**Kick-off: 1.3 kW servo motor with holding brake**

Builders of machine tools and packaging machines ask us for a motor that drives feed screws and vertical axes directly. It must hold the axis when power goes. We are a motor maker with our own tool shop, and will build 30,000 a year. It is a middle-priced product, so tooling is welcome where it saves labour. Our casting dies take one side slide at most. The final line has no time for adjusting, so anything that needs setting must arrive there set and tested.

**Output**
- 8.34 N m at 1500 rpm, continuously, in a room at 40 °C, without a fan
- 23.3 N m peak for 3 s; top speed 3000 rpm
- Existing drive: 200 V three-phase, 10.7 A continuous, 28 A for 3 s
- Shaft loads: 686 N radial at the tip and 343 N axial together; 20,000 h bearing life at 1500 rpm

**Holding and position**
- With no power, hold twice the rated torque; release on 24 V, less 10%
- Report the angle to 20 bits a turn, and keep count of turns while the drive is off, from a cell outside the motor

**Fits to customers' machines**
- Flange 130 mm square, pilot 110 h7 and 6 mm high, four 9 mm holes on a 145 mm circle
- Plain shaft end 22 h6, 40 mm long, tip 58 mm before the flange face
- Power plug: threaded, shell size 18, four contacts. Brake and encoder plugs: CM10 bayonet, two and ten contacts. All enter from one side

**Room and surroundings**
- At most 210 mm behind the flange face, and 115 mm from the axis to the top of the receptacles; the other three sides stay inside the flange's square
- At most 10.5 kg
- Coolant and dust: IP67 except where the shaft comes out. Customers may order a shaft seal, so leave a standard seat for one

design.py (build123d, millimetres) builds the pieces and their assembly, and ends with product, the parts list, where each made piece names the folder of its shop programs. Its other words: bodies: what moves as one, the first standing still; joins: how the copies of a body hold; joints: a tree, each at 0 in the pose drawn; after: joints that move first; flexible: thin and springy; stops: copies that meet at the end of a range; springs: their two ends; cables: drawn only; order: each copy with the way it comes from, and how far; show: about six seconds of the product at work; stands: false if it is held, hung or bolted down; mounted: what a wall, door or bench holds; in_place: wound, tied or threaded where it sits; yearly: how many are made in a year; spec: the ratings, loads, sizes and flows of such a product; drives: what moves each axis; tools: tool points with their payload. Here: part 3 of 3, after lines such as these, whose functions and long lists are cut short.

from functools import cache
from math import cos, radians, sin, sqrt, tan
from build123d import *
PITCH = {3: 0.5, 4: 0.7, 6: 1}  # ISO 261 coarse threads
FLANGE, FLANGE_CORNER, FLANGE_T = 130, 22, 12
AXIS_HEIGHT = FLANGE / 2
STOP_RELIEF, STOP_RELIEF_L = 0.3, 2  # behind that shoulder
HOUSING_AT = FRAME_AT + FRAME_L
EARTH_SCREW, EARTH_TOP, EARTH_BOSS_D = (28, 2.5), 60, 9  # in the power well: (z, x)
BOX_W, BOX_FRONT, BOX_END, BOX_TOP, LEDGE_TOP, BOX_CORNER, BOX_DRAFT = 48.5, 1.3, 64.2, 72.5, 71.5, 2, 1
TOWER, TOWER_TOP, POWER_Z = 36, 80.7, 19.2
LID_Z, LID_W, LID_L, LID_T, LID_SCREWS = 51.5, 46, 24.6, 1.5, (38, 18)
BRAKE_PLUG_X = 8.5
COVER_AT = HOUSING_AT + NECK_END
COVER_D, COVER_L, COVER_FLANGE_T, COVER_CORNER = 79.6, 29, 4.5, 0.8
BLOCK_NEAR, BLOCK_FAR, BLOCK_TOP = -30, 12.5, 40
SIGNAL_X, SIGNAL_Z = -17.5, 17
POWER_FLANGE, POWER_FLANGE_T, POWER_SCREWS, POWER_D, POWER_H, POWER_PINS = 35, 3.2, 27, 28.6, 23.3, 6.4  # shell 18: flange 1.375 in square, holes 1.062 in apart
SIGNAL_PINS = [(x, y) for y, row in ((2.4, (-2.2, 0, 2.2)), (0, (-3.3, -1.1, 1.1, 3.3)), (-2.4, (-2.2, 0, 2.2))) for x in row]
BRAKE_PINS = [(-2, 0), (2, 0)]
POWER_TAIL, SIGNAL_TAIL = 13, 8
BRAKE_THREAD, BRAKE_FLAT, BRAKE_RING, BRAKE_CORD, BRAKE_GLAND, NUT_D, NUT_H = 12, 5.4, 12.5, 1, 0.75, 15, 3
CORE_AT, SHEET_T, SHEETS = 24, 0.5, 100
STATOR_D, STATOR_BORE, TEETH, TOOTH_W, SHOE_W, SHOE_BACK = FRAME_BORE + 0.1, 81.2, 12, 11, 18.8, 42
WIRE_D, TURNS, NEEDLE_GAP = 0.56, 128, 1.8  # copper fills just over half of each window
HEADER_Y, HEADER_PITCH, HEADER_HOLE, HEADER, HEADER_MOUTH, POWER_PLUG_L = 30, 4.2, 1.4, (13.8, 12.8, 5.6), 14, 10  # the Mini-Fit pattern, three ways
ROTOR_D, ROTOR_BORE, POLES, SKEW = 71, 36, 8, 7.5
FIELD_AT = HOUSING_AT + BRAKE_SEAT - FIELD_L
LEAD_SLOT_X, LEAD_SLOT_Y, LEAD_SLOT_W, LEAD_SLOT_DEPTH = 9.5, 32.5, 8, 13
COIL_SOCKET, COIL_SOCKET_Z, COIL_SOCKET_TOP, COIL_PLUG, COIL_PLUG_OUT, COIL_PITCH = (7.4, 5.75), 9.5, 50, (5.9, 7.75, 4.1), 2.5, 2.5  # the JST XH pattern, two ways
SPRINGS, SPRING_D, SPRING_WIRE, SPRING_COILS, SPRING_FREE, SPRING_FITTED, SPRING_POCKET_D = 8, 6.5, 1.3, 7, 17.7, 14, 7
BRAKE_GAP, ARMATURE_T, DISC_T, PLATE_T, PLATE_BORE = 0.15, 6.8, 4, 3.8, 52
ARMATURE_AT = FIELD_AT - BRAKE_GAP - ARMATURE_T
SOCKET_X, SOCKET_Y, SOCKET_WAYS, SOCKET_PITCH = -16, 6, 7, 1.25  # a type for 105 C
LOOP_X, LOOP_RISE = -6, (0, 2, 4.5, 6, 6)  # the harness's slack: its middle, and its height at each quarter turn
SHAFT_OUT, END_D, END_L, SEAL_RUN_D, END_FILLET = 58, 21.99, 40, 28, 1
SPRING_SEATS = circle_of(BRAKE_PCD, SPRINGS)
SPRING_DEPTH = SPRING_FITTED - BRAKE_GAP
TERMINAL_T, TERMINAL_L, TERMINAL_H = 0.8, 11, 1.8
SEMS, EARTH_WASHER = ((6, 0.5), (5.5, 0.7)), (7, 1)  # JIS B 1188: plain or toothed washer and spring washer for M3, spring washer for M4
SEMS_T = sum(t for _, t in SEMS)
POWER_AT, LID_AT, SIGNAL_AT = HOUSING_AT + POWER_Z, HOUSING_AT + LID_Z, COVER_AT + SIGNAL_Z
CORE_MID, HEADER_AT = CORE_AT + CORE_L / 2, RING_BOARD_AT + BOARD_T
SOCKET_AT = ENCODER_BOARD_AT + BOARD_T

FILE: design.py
def copies(name, last, first=1):
    return [f"{name}-{k}" for k in range(first, last + 1)]


def made(name, material, finish):
    return {name: {"folder": name.lower().replace(" ", "_"), "material": material, "finish": finish}}


def male(d, pitch, start, end):
    return [{"male": True, "d": d, "pitch": pitch, "from": [0, 0, start], "to": [0, 0, end]}]


def point(station, x=0, y=0):
    return [station, x, AXIS_HEIGHT + y]


FRONT, REAR, UP, DOWN = [-1, 0, 0], [1, 0, 0], [0, 0, 1], [0, 0, -1]


def put(names, way, travel):
    return {"put": [names] if isinstance(names, str) else names, "from": way, "travel": travel}


def lead(d, colour, *through):
    return {"d": d, "finish": f"{colour} plastic", "through": [["stator", place, way] for place, way in through]}


FAR, NEAR = [0, 1, 0], [0, -1, 0]
LEAD_D, LEAD_BEND, LEAD_LEVEL, BAY_X = 2, 6.2, 61.3, 11.2  # the power leads: their bends, their height over the axis, and the middle of their loops
PLUG_AT, PLUG_TOP, CUP_TOP, HALF = HEADER_AT + HEADER[2] / 2, HEADER_Y + HEADER_MOUTH + POWER_PLUG_L, TOWER_TOP - POWER_TAIL, POWER_PINS / 2


def in_well(station, x, way):
    return point(station, x, LEAD_LEVEL), way


def cup(along, side):
    return point(POWER_AT + along * HALF, side * HALF, CUP_TOP), UP


def outer_lead(colour, side):
    """From the power plug, in a loop on the well's floor, to a rear contact."""
    return lead(LEAD_D, colour, (point(PLUG_AT, side * HEADER_PITCH, PLUG_TOP), UP), in_well(PLUG_AT, side * BAY_X, [0, side, 0]), in_well(PLUG_AT + LEAD_BEND, side * (BAY_X + LEAD_BEND), REAR),
                in_well(PLUG_AT + 2 * LEAD_BEND, side * BAY_X, [0, -side, 0]), cup(1, side))


def front_loop(side):
    """Round a bay of the well and up to a front contact."""
    middle, slant = PLUG_AT + LEAD_BEND, LEAD_BEND * sin(radians(45))
    return in_well(middle, side * (BAY_X + LEAD_BEND), FRONT), in_well(PLUG_AT, side * BAY_X, [0, -side, 0]), in_well(middle - slant, side * (BAY_X - slant), [1, -side, 0.3]), cup(-1, side)


def middle_lead(colour):
    turn = PLUG_AT + 2 * LEAD_BEND + 1
    return lead(LEAD_D, colour, (point(PLUG_AT, 0, PLUG_TOP), UP), in_well(turn - LEAD_BEND, 0, REAR), in_well(turn, LEAD_BEND, FAR), in_well(turn, BAY_X, FAR), *front_loop(1))


def earth_lead(colour):
    station, x, wall = HOUSING_AT + EARTH_SCREW[0], EARTH_SCREW[1] - TERMINAL_L, -BAY_X - LEAD_BEND
    return lead(LEAD_D, colour, (point(station, x, EARTH_TOP + TERMINAL_H), NEAR), in_well(station + wall - x, wall, FRONT), *front_loop(-1))


def brake_lead(side):
    """From the plug on the coil, in a loop in the brake's well, to a brake contact."""
    start, x, y = FIELD_AT + COIL_SOCKET_Z, LEAD_SLOT_X + side * COIL_PITCH / 2, COIL_SOCKET_TOP + COIL_PLUG_OUT
    r, turn, rise, pin = (LID_AT - start) / 2, -BRAKE_PLUG_X, LEAD_BEND + 1 - side, BRAKE_PLUG_X + side * BRAKE_PINS[1][0]
    loop = [(point(station, across, y + rise), way) for station, across, way in ((start, x - rise, NEAR), (start, turn, NEAR), (start + r, turn - r, REAR), (LID_AT, turn, FAR), (LID_AT, pin - LEAD_BEND, FAR))]
    return lead(1.4, "blue", (point(start, x, y), UP), *loop, (point(LID_AT, pin, BOX_TOP + LID_T - SIGNAL_TAIL), UP))


def signal_lead(way, colour, pin):
    """From the plug on the encoder board to a contact, in a loop that lets the cover come off with the plug still in."""
    x, y, z = SOCKET_X + (way - SOCKET_WAYS // 2) * SOCKET_PITCH, SOCKET_Y + 4.8, SOCKET_AT + 1.9
    r = LOOP_X - x
    loop = [(point(z + rise, LOOP_X - r * cos(radians(90 * k)), y + r * sin(radians(90 * k))), [0, round(sin(radians(90 * k))), round(cos(radians(90 * k)))]) for k, rise in enumerate(LOOP_RISE)]
    return lead(0.8, colour, *loop, (point(SIGNAL_AT - pin[1], SIGNAL_X + pin[0], BLOCK_TOP - SIGNAL_TAIL), UP))


POWER_UNIT = "sealed receptacle CE05-2A18-10PD, 4 contacts, 23 A, 500 V"
SIGNAL_UNIT = "sealed flange receptacle for the plug CM10-SP10S, 10 contacts, 3 A"
BRAKE_UNIT = "sealed jam-nut receptacle for the plug CM10-SP2S, 2 contacts, 10 A"
FRONT_UNIT = "ball bearing 6206-2RS, 30 x 62 x 16"
STATOR_SHEETS, ROTOR_SHEETS, BOBBINS, COILS, MAGNETS = copies("Stator lamination", SHEETS), copies("Rotor lamination", SHEETS), copies("Bobbin half", 2), copies("Coil", TEETH), copies("Magnet", 2 * POLES)
LINERS, WEDGES, TERMINALS = copies("Slot liner", TEETH), copies("Slot wedge", TEETH), copies("Terminal pin", 2 * TEETH)
GRIPPED = STATOR_SHEETS[round(STOP_RELIEF_L / SHEET_T):]

product = {
    "name": "AC servo motor, 130 mm flange, 1.3 kW, with holding brake",
    "yearly": 30000,
    "pieces": {
        **made("Front bracket", "aluminium A380", "black paint"),  # its turned faces are masked and stay bright
        **made("Frame", "aluminium 6063-T6", "black paint"),
        **made("Rear housing", "aluminium A380", "black paint"),
        **made("Connector box", "aluminium A380", "black paint"),
        **made("Encoder cover", "aluminium A380", "black paint"),
        **made("Box lid", "steel DC01", "black paint"),
        **made("Port lid", "steel DC01", "black paint"),
        **made("Plinth gasket", "rubber NBR", "black rubber"),
        **made("Tower gasket", "rubber NBR", "black rubber"),
        **made("Box gasket", "rubber NBR", "black rubber"),
        **made("Shaft", "steel C45", "steel"),
        **made("Stator lamination", "electrical steel M400-50A", "steel"),
        **made("Rotor lamination", "electrical steel M400-50A", "steel"),
        **made("Balance ring", "brass C260", "brass"),
        **made("Bobbin half", "PPS-GF40", "beige plastic"),
        **made("Connection board", "FR4", "green plastic"),
        **made("Bearing retainer", "structural steel S355", "zinc steel"),
        **made("Brake field", "mild steel S235", "zinc steel"),
        **made("Armature", "mild steel S235", "blackened steel"),
        **made("Brake plate", "mild steel S235", "blackened steel"),
        **made("Friction disc", "bakelite", "brown plastic"),  # a phenolic friction compound, 0.3 to 0.45 on dry steel
        **made("Brake hub", "sintered steel", "steel"),
        **made("Brake spacer", "cold-heading steel C10C", "steel"),
        **made("Brake spring", "spring steel", "steel"),
        **made("Encoder hub", "aluminium 6061-T6", "aluminium"),
        **made("Encoder carrier", "PPS-GF40", "black plastic"),
        **made("Encoder board", "FR4", "green plastic"),
        "Coil": {"bought": f"enamelled copper wire {WIRE_D} mm, class 180, {TURNS} turns", "material": "copper", "finish": "copper", "grams": 44.5},
        "Slot liner": {"bought": "creased slot liner, aramid and polyester laminate NMN 0.25 x 55, class 180", "material": "PET", "finish": "beige plastic", "grams": 0.8},
        "Slot wedge": {"bought": "folded slot wedge, aramid and polyester laminate NMN 0.25 x 55, class 180", "material": "PET", "finish": "beige plastic", "grams": 0.5},
        "Terminal pin": {"bought": "tinned coil terminal pin 1 x 11 with a knurled foot", "material": "brass", "finish": "zinc steel", "grams": 0.07},
        "Magnet": {"bought": "NdFeB arc magnet N42SH, 25 x 25 x 4.5, bevelled flanks, nickel plated", "material": "steel", "finish": "nickel", "grams": 17},
        "Brake coil": {"bought": "potted brake coil 24 V 10 W, class F, with a keyed socket of pitch 2.5 for 125 C", "material": "copper", "finish": "copper", "grams": 330},
        "Code disc": {"bought": "reflective glass code disc 44 x 16, 512 lines, true to its bore within 0.01", "material": "glass", "finish": "chrome", "grams": 3},
        "Reticle": {"bought": "glass reticle 11 x 17 x 0.7 for a code disc of 512 lines", "material": "glass", "finish": "clear", "grams": 0.3},
        "Code magnet": {"bought": "bonded NdFeB ring magnet 15 x 8.5 x 3, two poles on its face", "material": "steel", "finish": "blackened steel", "grams": 2.2},
        "Front bearing inner": {"bought": FRONT_UNIT, "finish": "steel", "grams": 60},
        "Front bearing outer": {"bought": FRONT_UNIT, "finish": "steel", "grams": 140},
        "Rear bearing inner": {"bought": "BEARING 6204"},
        "Rear bearing outer": {"bought": "BEARING 6204"},
        "Wave washer": {"bought": "wave spring washer 61 x 51 x 0.5 for bearing 6206, 110 N", "material": "spring steel", "finish": "blackened steel", "grams": 3.5, "flexible": True},
        "Hub circlip": {"bought": "circlip DIN 471 25 x 1.2", "material": "spring steel", "finish": "blackened steel", "grams": 2, "flexible": True},
        "Bearing circlip": {"bought": "circlip DIN 471 20 x 1.2", "material": "spring steel", "finish": "blackened steel", "grams": 1.3, "flexible": True},
        "Key": {"bought": "parallel key DIN 6885 A 8 x 7 x 18", "material": "steel C45", "finish": "steel", "grams": 7},
        "Drive pin": {"bought": "ISO2338 2x6"},
        "Frame O-ring": {"bought": "ORING 120x1.5"},
        "Cover O-ring": {"bought": "ORING 71.5x1.5"},
        "Signal O-ring": {"bought": "ORING 14x1.5"},
        "Port O-ring": {"bought": "ORING 9x1.5"},
        "Brake O-ring": {"bought": "ORING 12.5x1"},
        "Power receptacle": {"bought": POWER_UNIT, "material": "aluminium", "finish": "#2a2a2a paint", "grams": 22},
        "Power insert": {"bought": POWER_UNIT, "material": "rubber", "finish": "black rubber", "grams": 6},
        "Power contact": {"bought": POWER_UNIT, "material": "brass", "finish": "chrome", "grams": 1.3},
        "Encoder receptacle": {"bought": SIGNAL_UNIT, "material": "zinc", "finish": "black paint", "grams": 12},
        "Signal insert": {"bought": SIGNAL_UNIT, "material": "PBT-GF30", "finish": "black plastic", "grams": 0.8},
        "Signal contact": {"bought": SIGNAL_UNIT, "material": "brass", "finish": "brass", "grams": 0.07},
        "Brake receptacle": {"bought": BRAKE_UNIT, "material": "zinc", "finish": "black paint", "grams": 5, "threads": male(BRAKE_THREAD, 0.75, 0, -5)},
        "Brake insert": {"bought": BRAKE_UNIT, "material": "PBT-GF30", "finish": "black plastic", "grams": 0.8},
        "Brake contact": {"bought": BRAKE_UNIT, "material": "brass", "finish": "brass", "grams": 0.09},
        "Receptacle nut": {"bought": "slotted ring nut M12 x 0.75", "material": "brass", "finish": "nickel", "grams": 1.5, "threads": [{"male": False, "d": BRAKE_THREAD, "pitch": 0.75, "from": [0, 0, 0], "to": [0, 0, NUT_H]}]},
        "Encoder socket": {"bought": "latching right-angle header, pitch 1.25, 7 ways, 1 A, 105 C", "material": "PBT-GF30", "finish": "white plastic", "grams": 0.3},
        "Encoder plug": {"bought": "latching plug, pitch 1.25, 7 ways, 1 A, 105 C", "material": "PBT-GF30", "finish": "white plastic", "grams": 0.2},
        "Power header": {"bought": "high-temperature right-angle header, pitch 4.2, 3 ways, silver-plated contacts, 20 A, 600 V, 150 C", "material": "PPS-GF40", "finish": "beige plastic", "grams": 2},
        "Power plug": {"bought": "high-temperature latching plug, pitch 4.2, 3 ways, silver-plated contacts, 20 A, 600 V, 150 C", "material": "PPS-GF40", "finish": "beige plastic", "grams": 1.8},
        "Brake plug": {"bought": "keyed plug, pitch 2.5, 2 ways, 3 A, 125 C", "material": "PBT-GF30", "finish": "white plastic", "grams": 0.2},
        "Earth terminal": {"bought": "ring terminal M4 for 1.5 mm2", "material": "copper", "finish": "zinc steel", "grams": 0.6},
        "Rating label": {"bought": "self-adhesive polyester label 35 x 24", "material": "PET", "finish": "white plastic", "grams": 0.2},
        "Warning label": {"bought": "self-adhesive polyester label 42 x 19", "material": "PET", "finish": "white plastic", "grams": 0.1},
        # Machine screws without a spring washer go in with threadlocker, which is not listed as a join
        "Frame screw": {"bought": "ISO4762 M6x20", "finish": "blackened steel"},
        "Cover screw": {"bought": "ISO4762 M3x10", "finish": "blackened steel"},
        "Field screw": {"bought": "ISO4762 M4x35"},
        "Plate screw": {"bought": "ISO4762 M4x25"},
        "Hub screw": {"bought": "ISO7380 M4x10", "material": "stainless steel 304"},  # it stands in the code magnet's field
        "Retainer screw": {"bought": "ISO7380 M4x10"},
        "Encoder screw": {"bought": "ISO7045 M3x8", "finish": "zinc steel"},
        "Board screw": {"bought": "TAPPING 2.2x6.5"},
        "Earth screw": {"bought": "pan head screw with captive spring washer JIS B 1188 M4 x 8", "material": "steel", "finish": "zinc steel", "grams": 1.7, "threads": male(4, PITCH[4], 0, EARTH_WASHER[1] - 8)},
        # Toothed washers bite through the paint, and earth the power receptacle and the lid by way of their screws
        "Tower screw": {"bought": "pan head screw with captive toothed and spring washers JIS B 1188 M3 x 25", "material": "steel", "finish": "zinc steel", "grams": 1.7, "threads": male(3, PITCH[3], 0, SEMS_T - 25)},
        "Lid screw": {"bought": "pan head screw with captive toothed and spring washers JIS B 1188 M3 x 16", "material": "steel", "finish": "zinc steel", "grams": 1.3, "threads": male(3, PITCH[3], 0, SEMS_T - 16)},
        "Port screw": {"bought": "pan head screw with captive washers JIS B 1188 M3 x 8", "material": "steel", "finish": "zinc steel", "grams": 0.9, "threads": male(3, PITCH[3], 0, SEMS_T - 8)},
    },
    "bodies": {
        "stator": ["Frame-1"],
        "rotor": ["Shaft-1", *ROTOR_SHEETS, *MAGNETS, *copies("Balance ring", 2), "Front bearing inner-1", "Rear bearing inner-1", "Bearing circlip-1", "Key-1", "Brake hub-1", "Hub circlip-1",
                  "Drive pin-1", "Encoder hub-1", "Code disc-1", "Code magnet-1", "Hub screw-1", "Friction disc-1"],  # the disc turns with the hub, but floats along its splines
        "armature": ["Armature-1"],
    },
    "joins": [
        # The frame slides on at 150 C, over epoxy that fills the gap of 0.08 and cures at that heat. Cold, the fit is thus 0.18 tight, and it stays tight up to 150 C; the frame runs at about 100 C.
        *[[sheet, "Frame-1", "press"] for sheet in GRIPPED], [STATOR_SHEETS[0], "Frame-1", "glue"],
        *[[sheet, "Shaft-1", "press"] for sheet in ROTOR_SHEETS + copies("Balance ring", 2)],
        *[[a, b, "glue"] for stack in (STATOR_SHEETS, ROTOR_SHEETS) for a, b in zip(stack, stack[1:])],  # bonding varnish
        ["Balance ring-1", ROTOR_SHEETS[0], "glue"], ["Balance ring-2", ROTOR_SHEETS[-1], "glue"],
        *[[magnet, ROTOR_SHEETS[SHEETS // 4 + k // POLES * SHEETS // 2], "glue"] for k, magnet in enumerate(MAGNETS)],  # each to all the sheets under it, and magnetised afterwards
        [BOBBINS[0], STATOR_SHEETS[0], "glue"], [BOBBINS[1], STATOR_SHEETS[-1], "glue"],  # by the epoxy that the wound stator is impregnated with, as are the papers and coils
        *[[liner, STATOR_SHEETS[SHEETS // 2], "glue"] for liner in LINERS], *[[part, liner, "glue"] for parts in (WEDGES, COILS) for part, liner in zip(parts, LINERS)],
        *[join for k, pin in enumerate(TERMINALS) for join in ([pin, BOBBINS[1], "press"], [COILS[k // 2], pin, "solder"], [pin, "Connection board-1", "solder"])],
        ["Power header-1", "Connection board-1", "solder"], ["Power plug-1", "Power header-1", "snap"], ["Brake plug-1", "Brake coil-1", "press"],
        ["Front bearing inner-1", "Shaft-1", "press"], ["Rear bearing inner-1", "Shaft-1", "press"], ["Key-1", "Shaft-1", "press"], ["Drive pin-1", "Shaft-1", "press"],
        ["Brake hub-1", "Shaft-1", "glue"],  # retaining compound keeps it from fretting on its key
        ["Hub circlip-1", "Shaft-1", "snap"], ["Bearing circlip-1", "Shaft-1", "snap"],
        ["Brake coil-1", "Brake field-1", "glue"], ["Code magnet-1", "Encoder hub-1", "glue"], ["Reticle-1", "Encoder carrier-1", "glue"],
        ["Code disc-1", "Encoder hub-1", "glue"],  # an elastic UV adhesive for 120 C, on the flange alone; the gap round the pilot stays free
        ["Encoder socket-1", "Encoder board-1", "solder"], ["Encoder plug-1", "Encoder socket-1", "press"],  # the plug is held by its own latch
        *[[part, f"{kind} insert-1", "glue"] for kind, count, shell in (("Power", 4, "Power"), ("Signal", len(SIGNAL_PINS), "Encoder"), ("Brake", 2, "Brake"))
          for part in (f"{shell} receptacle-1", *copies(f"{kind} contact", count))],  # bonded by the receptacles' maker
        ["Rating label-1", "Frame-1", "glue"], ["Warning label-1", "Frame-1", "glue"],
    ],
    "joints": [
        {"name": "shaft", "type": "hinge", "on": "stator", "moves": "rotor", "at": point(0), "axis": REAR, "after": {"brake": BRAKE_GAP}},
        {"name": "brake", "type": "slide", "on": "stator", "moves": "armature", "at": point(ARMATURE_AT), "axis": REAR, "range": [0, BRAKE_GAP]},
    ],
    "stops": [{"joint": "brake", "at": 0, "between": ["Armature-1", "Friction disc-1"]}, {"joint": "brake", "at": BRAKE_GAP, "between": ["Armature-1", "Brake field-1"]}],
    "springs": [{"copy": f"Brake spring-{k + 1}", "from": ["armature", point(FIELD_AT - BRAKE_GAP, *p)], "to": ["stator", point(FIELD_AT + SPRING_DEPTH, *p)]} for k, p in enumerate(SPRING_SEATS)],
    "drives": [{"joint": "shaft", "by": ["Stator lamination-25", "Magnet-1"], "rated": 8.34, "peak": 23.3, "speed": 18000, "brake": True}],
    "tools": [{"on": "Shaft-1", "at": point(-SHAFT_OUT), "payload_kg": 70}],
    # Rails, all from the servo drive in its cabinet, which also holds the fuses, the stop circuit and the brake's relay:
    #   200 V three-phase, 10.7 A rated, 28 A peak for 3 s: power contacts A, B, C, by 1.5 mm2 ETFE leads (U red, V white, W black) and the power plug to the connection board and the coils; D by the green lead to the earth screw.
    #   24 V, 0.42 A: both brake contacts, by the blue leads and the brake plug to the brake coil. Without it the brake holds.
    #   5 V, 0.15 A, and a 3.6 V backup cell: signal contacts, by the harness to the encoder board, with the serial pair and the shield.
    # All leads are soldered to their receptacles and sleeved on the bench. They have their true length: the loops let the connector box be tipped up while they are plugged in.
    "cables": [
        middle_lead("red"), outer_lead("white", 1), outer_lead("black", -1), earth_lead("green"), brake_lead(-1), brake_lead(1),
        *[signal_lead(k, colour, SIGNAL_PINS[pin]) for k, (colour, pin) in enumerate((("green", 3), ("grey", 7), ("orange", 4), ("white", 8), ("blue", 5), ("black", 9), ("red", 6)))],
    ],
    "order": [
        {"put": ["Rear housing-1"]},
        put(["Rear bearing outer-1", "Rear bearing inner-1"], FRONT, 90), put("Bearing retainer-1", FRONT, 80), put(copies("Retainer screw", 3), FRONT, 90),
        {"group": "brake", "steps": [  # built on the bench, where its gap is gauged and its torque is tested; the screws start 4 deep over the free springs, and draw the plate down
            {"put": ["Brake field-1"]}, put("Brake coil-1", FRONT, 30), put(copies("Brake spring", SPRINGS), FRONT, 20), put(copies("Brake spacer", 4), FRONT, 10),
            put("Armature-1", FRONT, 20), put("Friction disc-1", FRONT, 15), put("Brake plate-1", FRONT, 25), put(copies("Plate screw", 4), FRONT, 30)]},
        put("@brake", FRONT, 75), put(copies("Field screw", 4), FRONT, 80), put("Frame O-ring-2", FRONT, 10),
        {"group": "wound stator", "steps": [
            {"put": STATOR_SHEETS[:1]}, *[put(sheet, REAR, 5) for sheet in STATOR_SHEETS[1:]],  # stacked on a mandrel and baked
            put(BOBBINS[0], FRONT, 10), put(BOBBINS[1], REAR, 10), put(TERMINALS, REAR, 15), put(LINERS, FRONT, 70), {"put": COILS, "in_place": "wound"}, put(WEDGES, FRONT, 70),
            {"group": "connection board", "steps": [{"put": ["Connection board-1"]}, put("Power header-1", REAR, 10)]}, put("@connection board", REAR, 10), put("Frame-1", FRONT, 75)]},
        put("@wound stator", FRONT, 25), put(copies("Frame screw", 8, 5), REAR, 100),
        {"group": "rotor", "steps": [
            {"put": ["Shaft-1"]}, put("Balance ring-1", REAR, 155),
            *[step for row in (0, 1) for step in (*[put(sheet, REAR, 155) for sheet in ROTOR_SHEETS[row * SHEETS // 2:(row + 1) * SHEETS // 2]],  # pressed on as a bonded stack
                                                  put(MAGNETS[row * POLES:(row + 1) * POLES], REAR, 150))],
            put("Balance ring-2", REAR, 100), put("Key-1", UP, 20), put("Brake hub-1", REAR, 95), put("Hub circlip-1", REAR, 70), put("Drive pin-1", REAR, 15),
            put(["Front bearing inner-1", "Front bearing outer-1"], FRONT, 85)]},
        # With the brake released, the splines meet 18.5 before home and are in full mesh at 14.5; the press fit begins at 14, and a sleeve backs the rear inner ring
        put("@rotor", FRONT, 170), put("Bearing circlip-1", REAR, 20),
        put("Wave washer-1", FRONT, 70),
        {"group": "front end", "steps": [{"put": ["Front bracket-1"]}, put("Frame O-ring-1", REAR, 10)]},
        put("@front end", FRONT, 90), put(copies("Frame screw", 4), FRONT, 40),
        {"group": "code wheel", "steps": [{"put": ["Encoder hub-1"]}, put("Code disc-1", REAR, 10), put("Code magnet-1", REAR, 10)]},  # on a spindle, where the track is trued under a microscope before its glue is cured
        put("@code wheel", REAR, 15), put("Hub screw-1", REAR, 20),
        {"group": "carrier", "steps": [{"put": ["Encoder carrier-1"]}, put("Reticle-1", REAR, 10)]},
        put("@carrier", REAR, 25), put(copies("Encoder screw", 3), REAR, 25),
        {"group": "encoder board", "steps": [{"put": ["Encoder board-1"]}, put("Encoder socket-1", REAR, 10)]},
        put("@encoder board", REAR, 15), put(copies("Board screw", 3), REAR, 15),
        {"group": "cover", "steps": [
            {"put": ["Encoder cover-1"]}, put("Signal O-ring-1", UP, 10), put(["Encoder receptacle-1", "Signal insert-1", *copies("Signal contact", len(SIGNAL_PINS))], UP, 20), put(copies("Encoder screw", 7, 4), UP, 20),
            put("Port O-ring-1", UP, 10), put("Port lid-1", UP, 20), put(copies("Port screw", 2), UP, 20)]},
        put("Cover O-ring-1", REAR, 25), put("Encoder plug-1", UP, 20), put("@cover", REAR, 30), put(copies("Cover screw", 4), REAR, 40),
        {"group": "box lid", "steps": [{"put": ["Box lid-1"]}, put("Brake O-ring-1", UP, 10), put(["Brake receptacle-1", "Brake insert-1", *copies("Brake contact", 2)], UP, 15), put("Receptacle nut-1", DOWN, 15)]},
        {"group": "box", "steps": [  # the receptacles' leads drop through its ports
            {"put": ["Connector box-1"]}, put("Plinth gasket-1", DOWN, 20), put("Box gasket-1", UP, 15), put("@box lid", UP, 20),
            put("Tower gasket-1", UP, 10), put(["Power receptacle-1", "Power insert-1", *copies("Power contact", 4)], UP, 20)]},
        put("Earth terminal-1", UP, 15), put("Earth screw-1", UP, 20), put("Power plug-1", UP, 35), put("Brake plug-1", UP, 25),
        put("@box", UP, 25), put(copies("Lid screw", 4), UP, 25), put(copies("Tower screw", 4), UP, 50),
        put("Rating label-1", UP, 10), put("Warning label-1", [0, -1, 0], 10),
    ],
    "show": [{"move": {"brake": BRAKE_GAP}, "seconds": 0.3}, {"move": {"shaft": 720}, "seconds": 2.2}, {"move": {"shaft": 630}, "seconds": 0.6}, {"move": {"shaft": 540}, "seconds": 0.6},
             {"move": {"shaft": 0}, "seconds": 2}, {"move": {"brake": 0}, "seconds": 0.3}],
    "stands": False,
    "mounted": ["Front bracket-1"],
    # IP67 holds everywhere but at the shaft, whose seal is an option
    "spec": {"size": [SHAFT_OUT + COVER_AT + COVER_L, FLANGE, AXIS_HEIGHT + TOWER_TOP + POWER_H], "grams": 9700, "volts": 200, "watts": 1300, "ip": 67, "mates": [["Front bracket-1", "PCD 145"]],
             "loads": [{"on": "Shaft-1", "newtons": 686, "way": DOWN, "at": point(-SHAFT_OUT)}, {"on": "Shaft-1", "newtons": 343, "way": REAR, "at": point(-SHAFT_OUT)}, {"joint": "shaft", "newton_metres": 23.3}]},
}
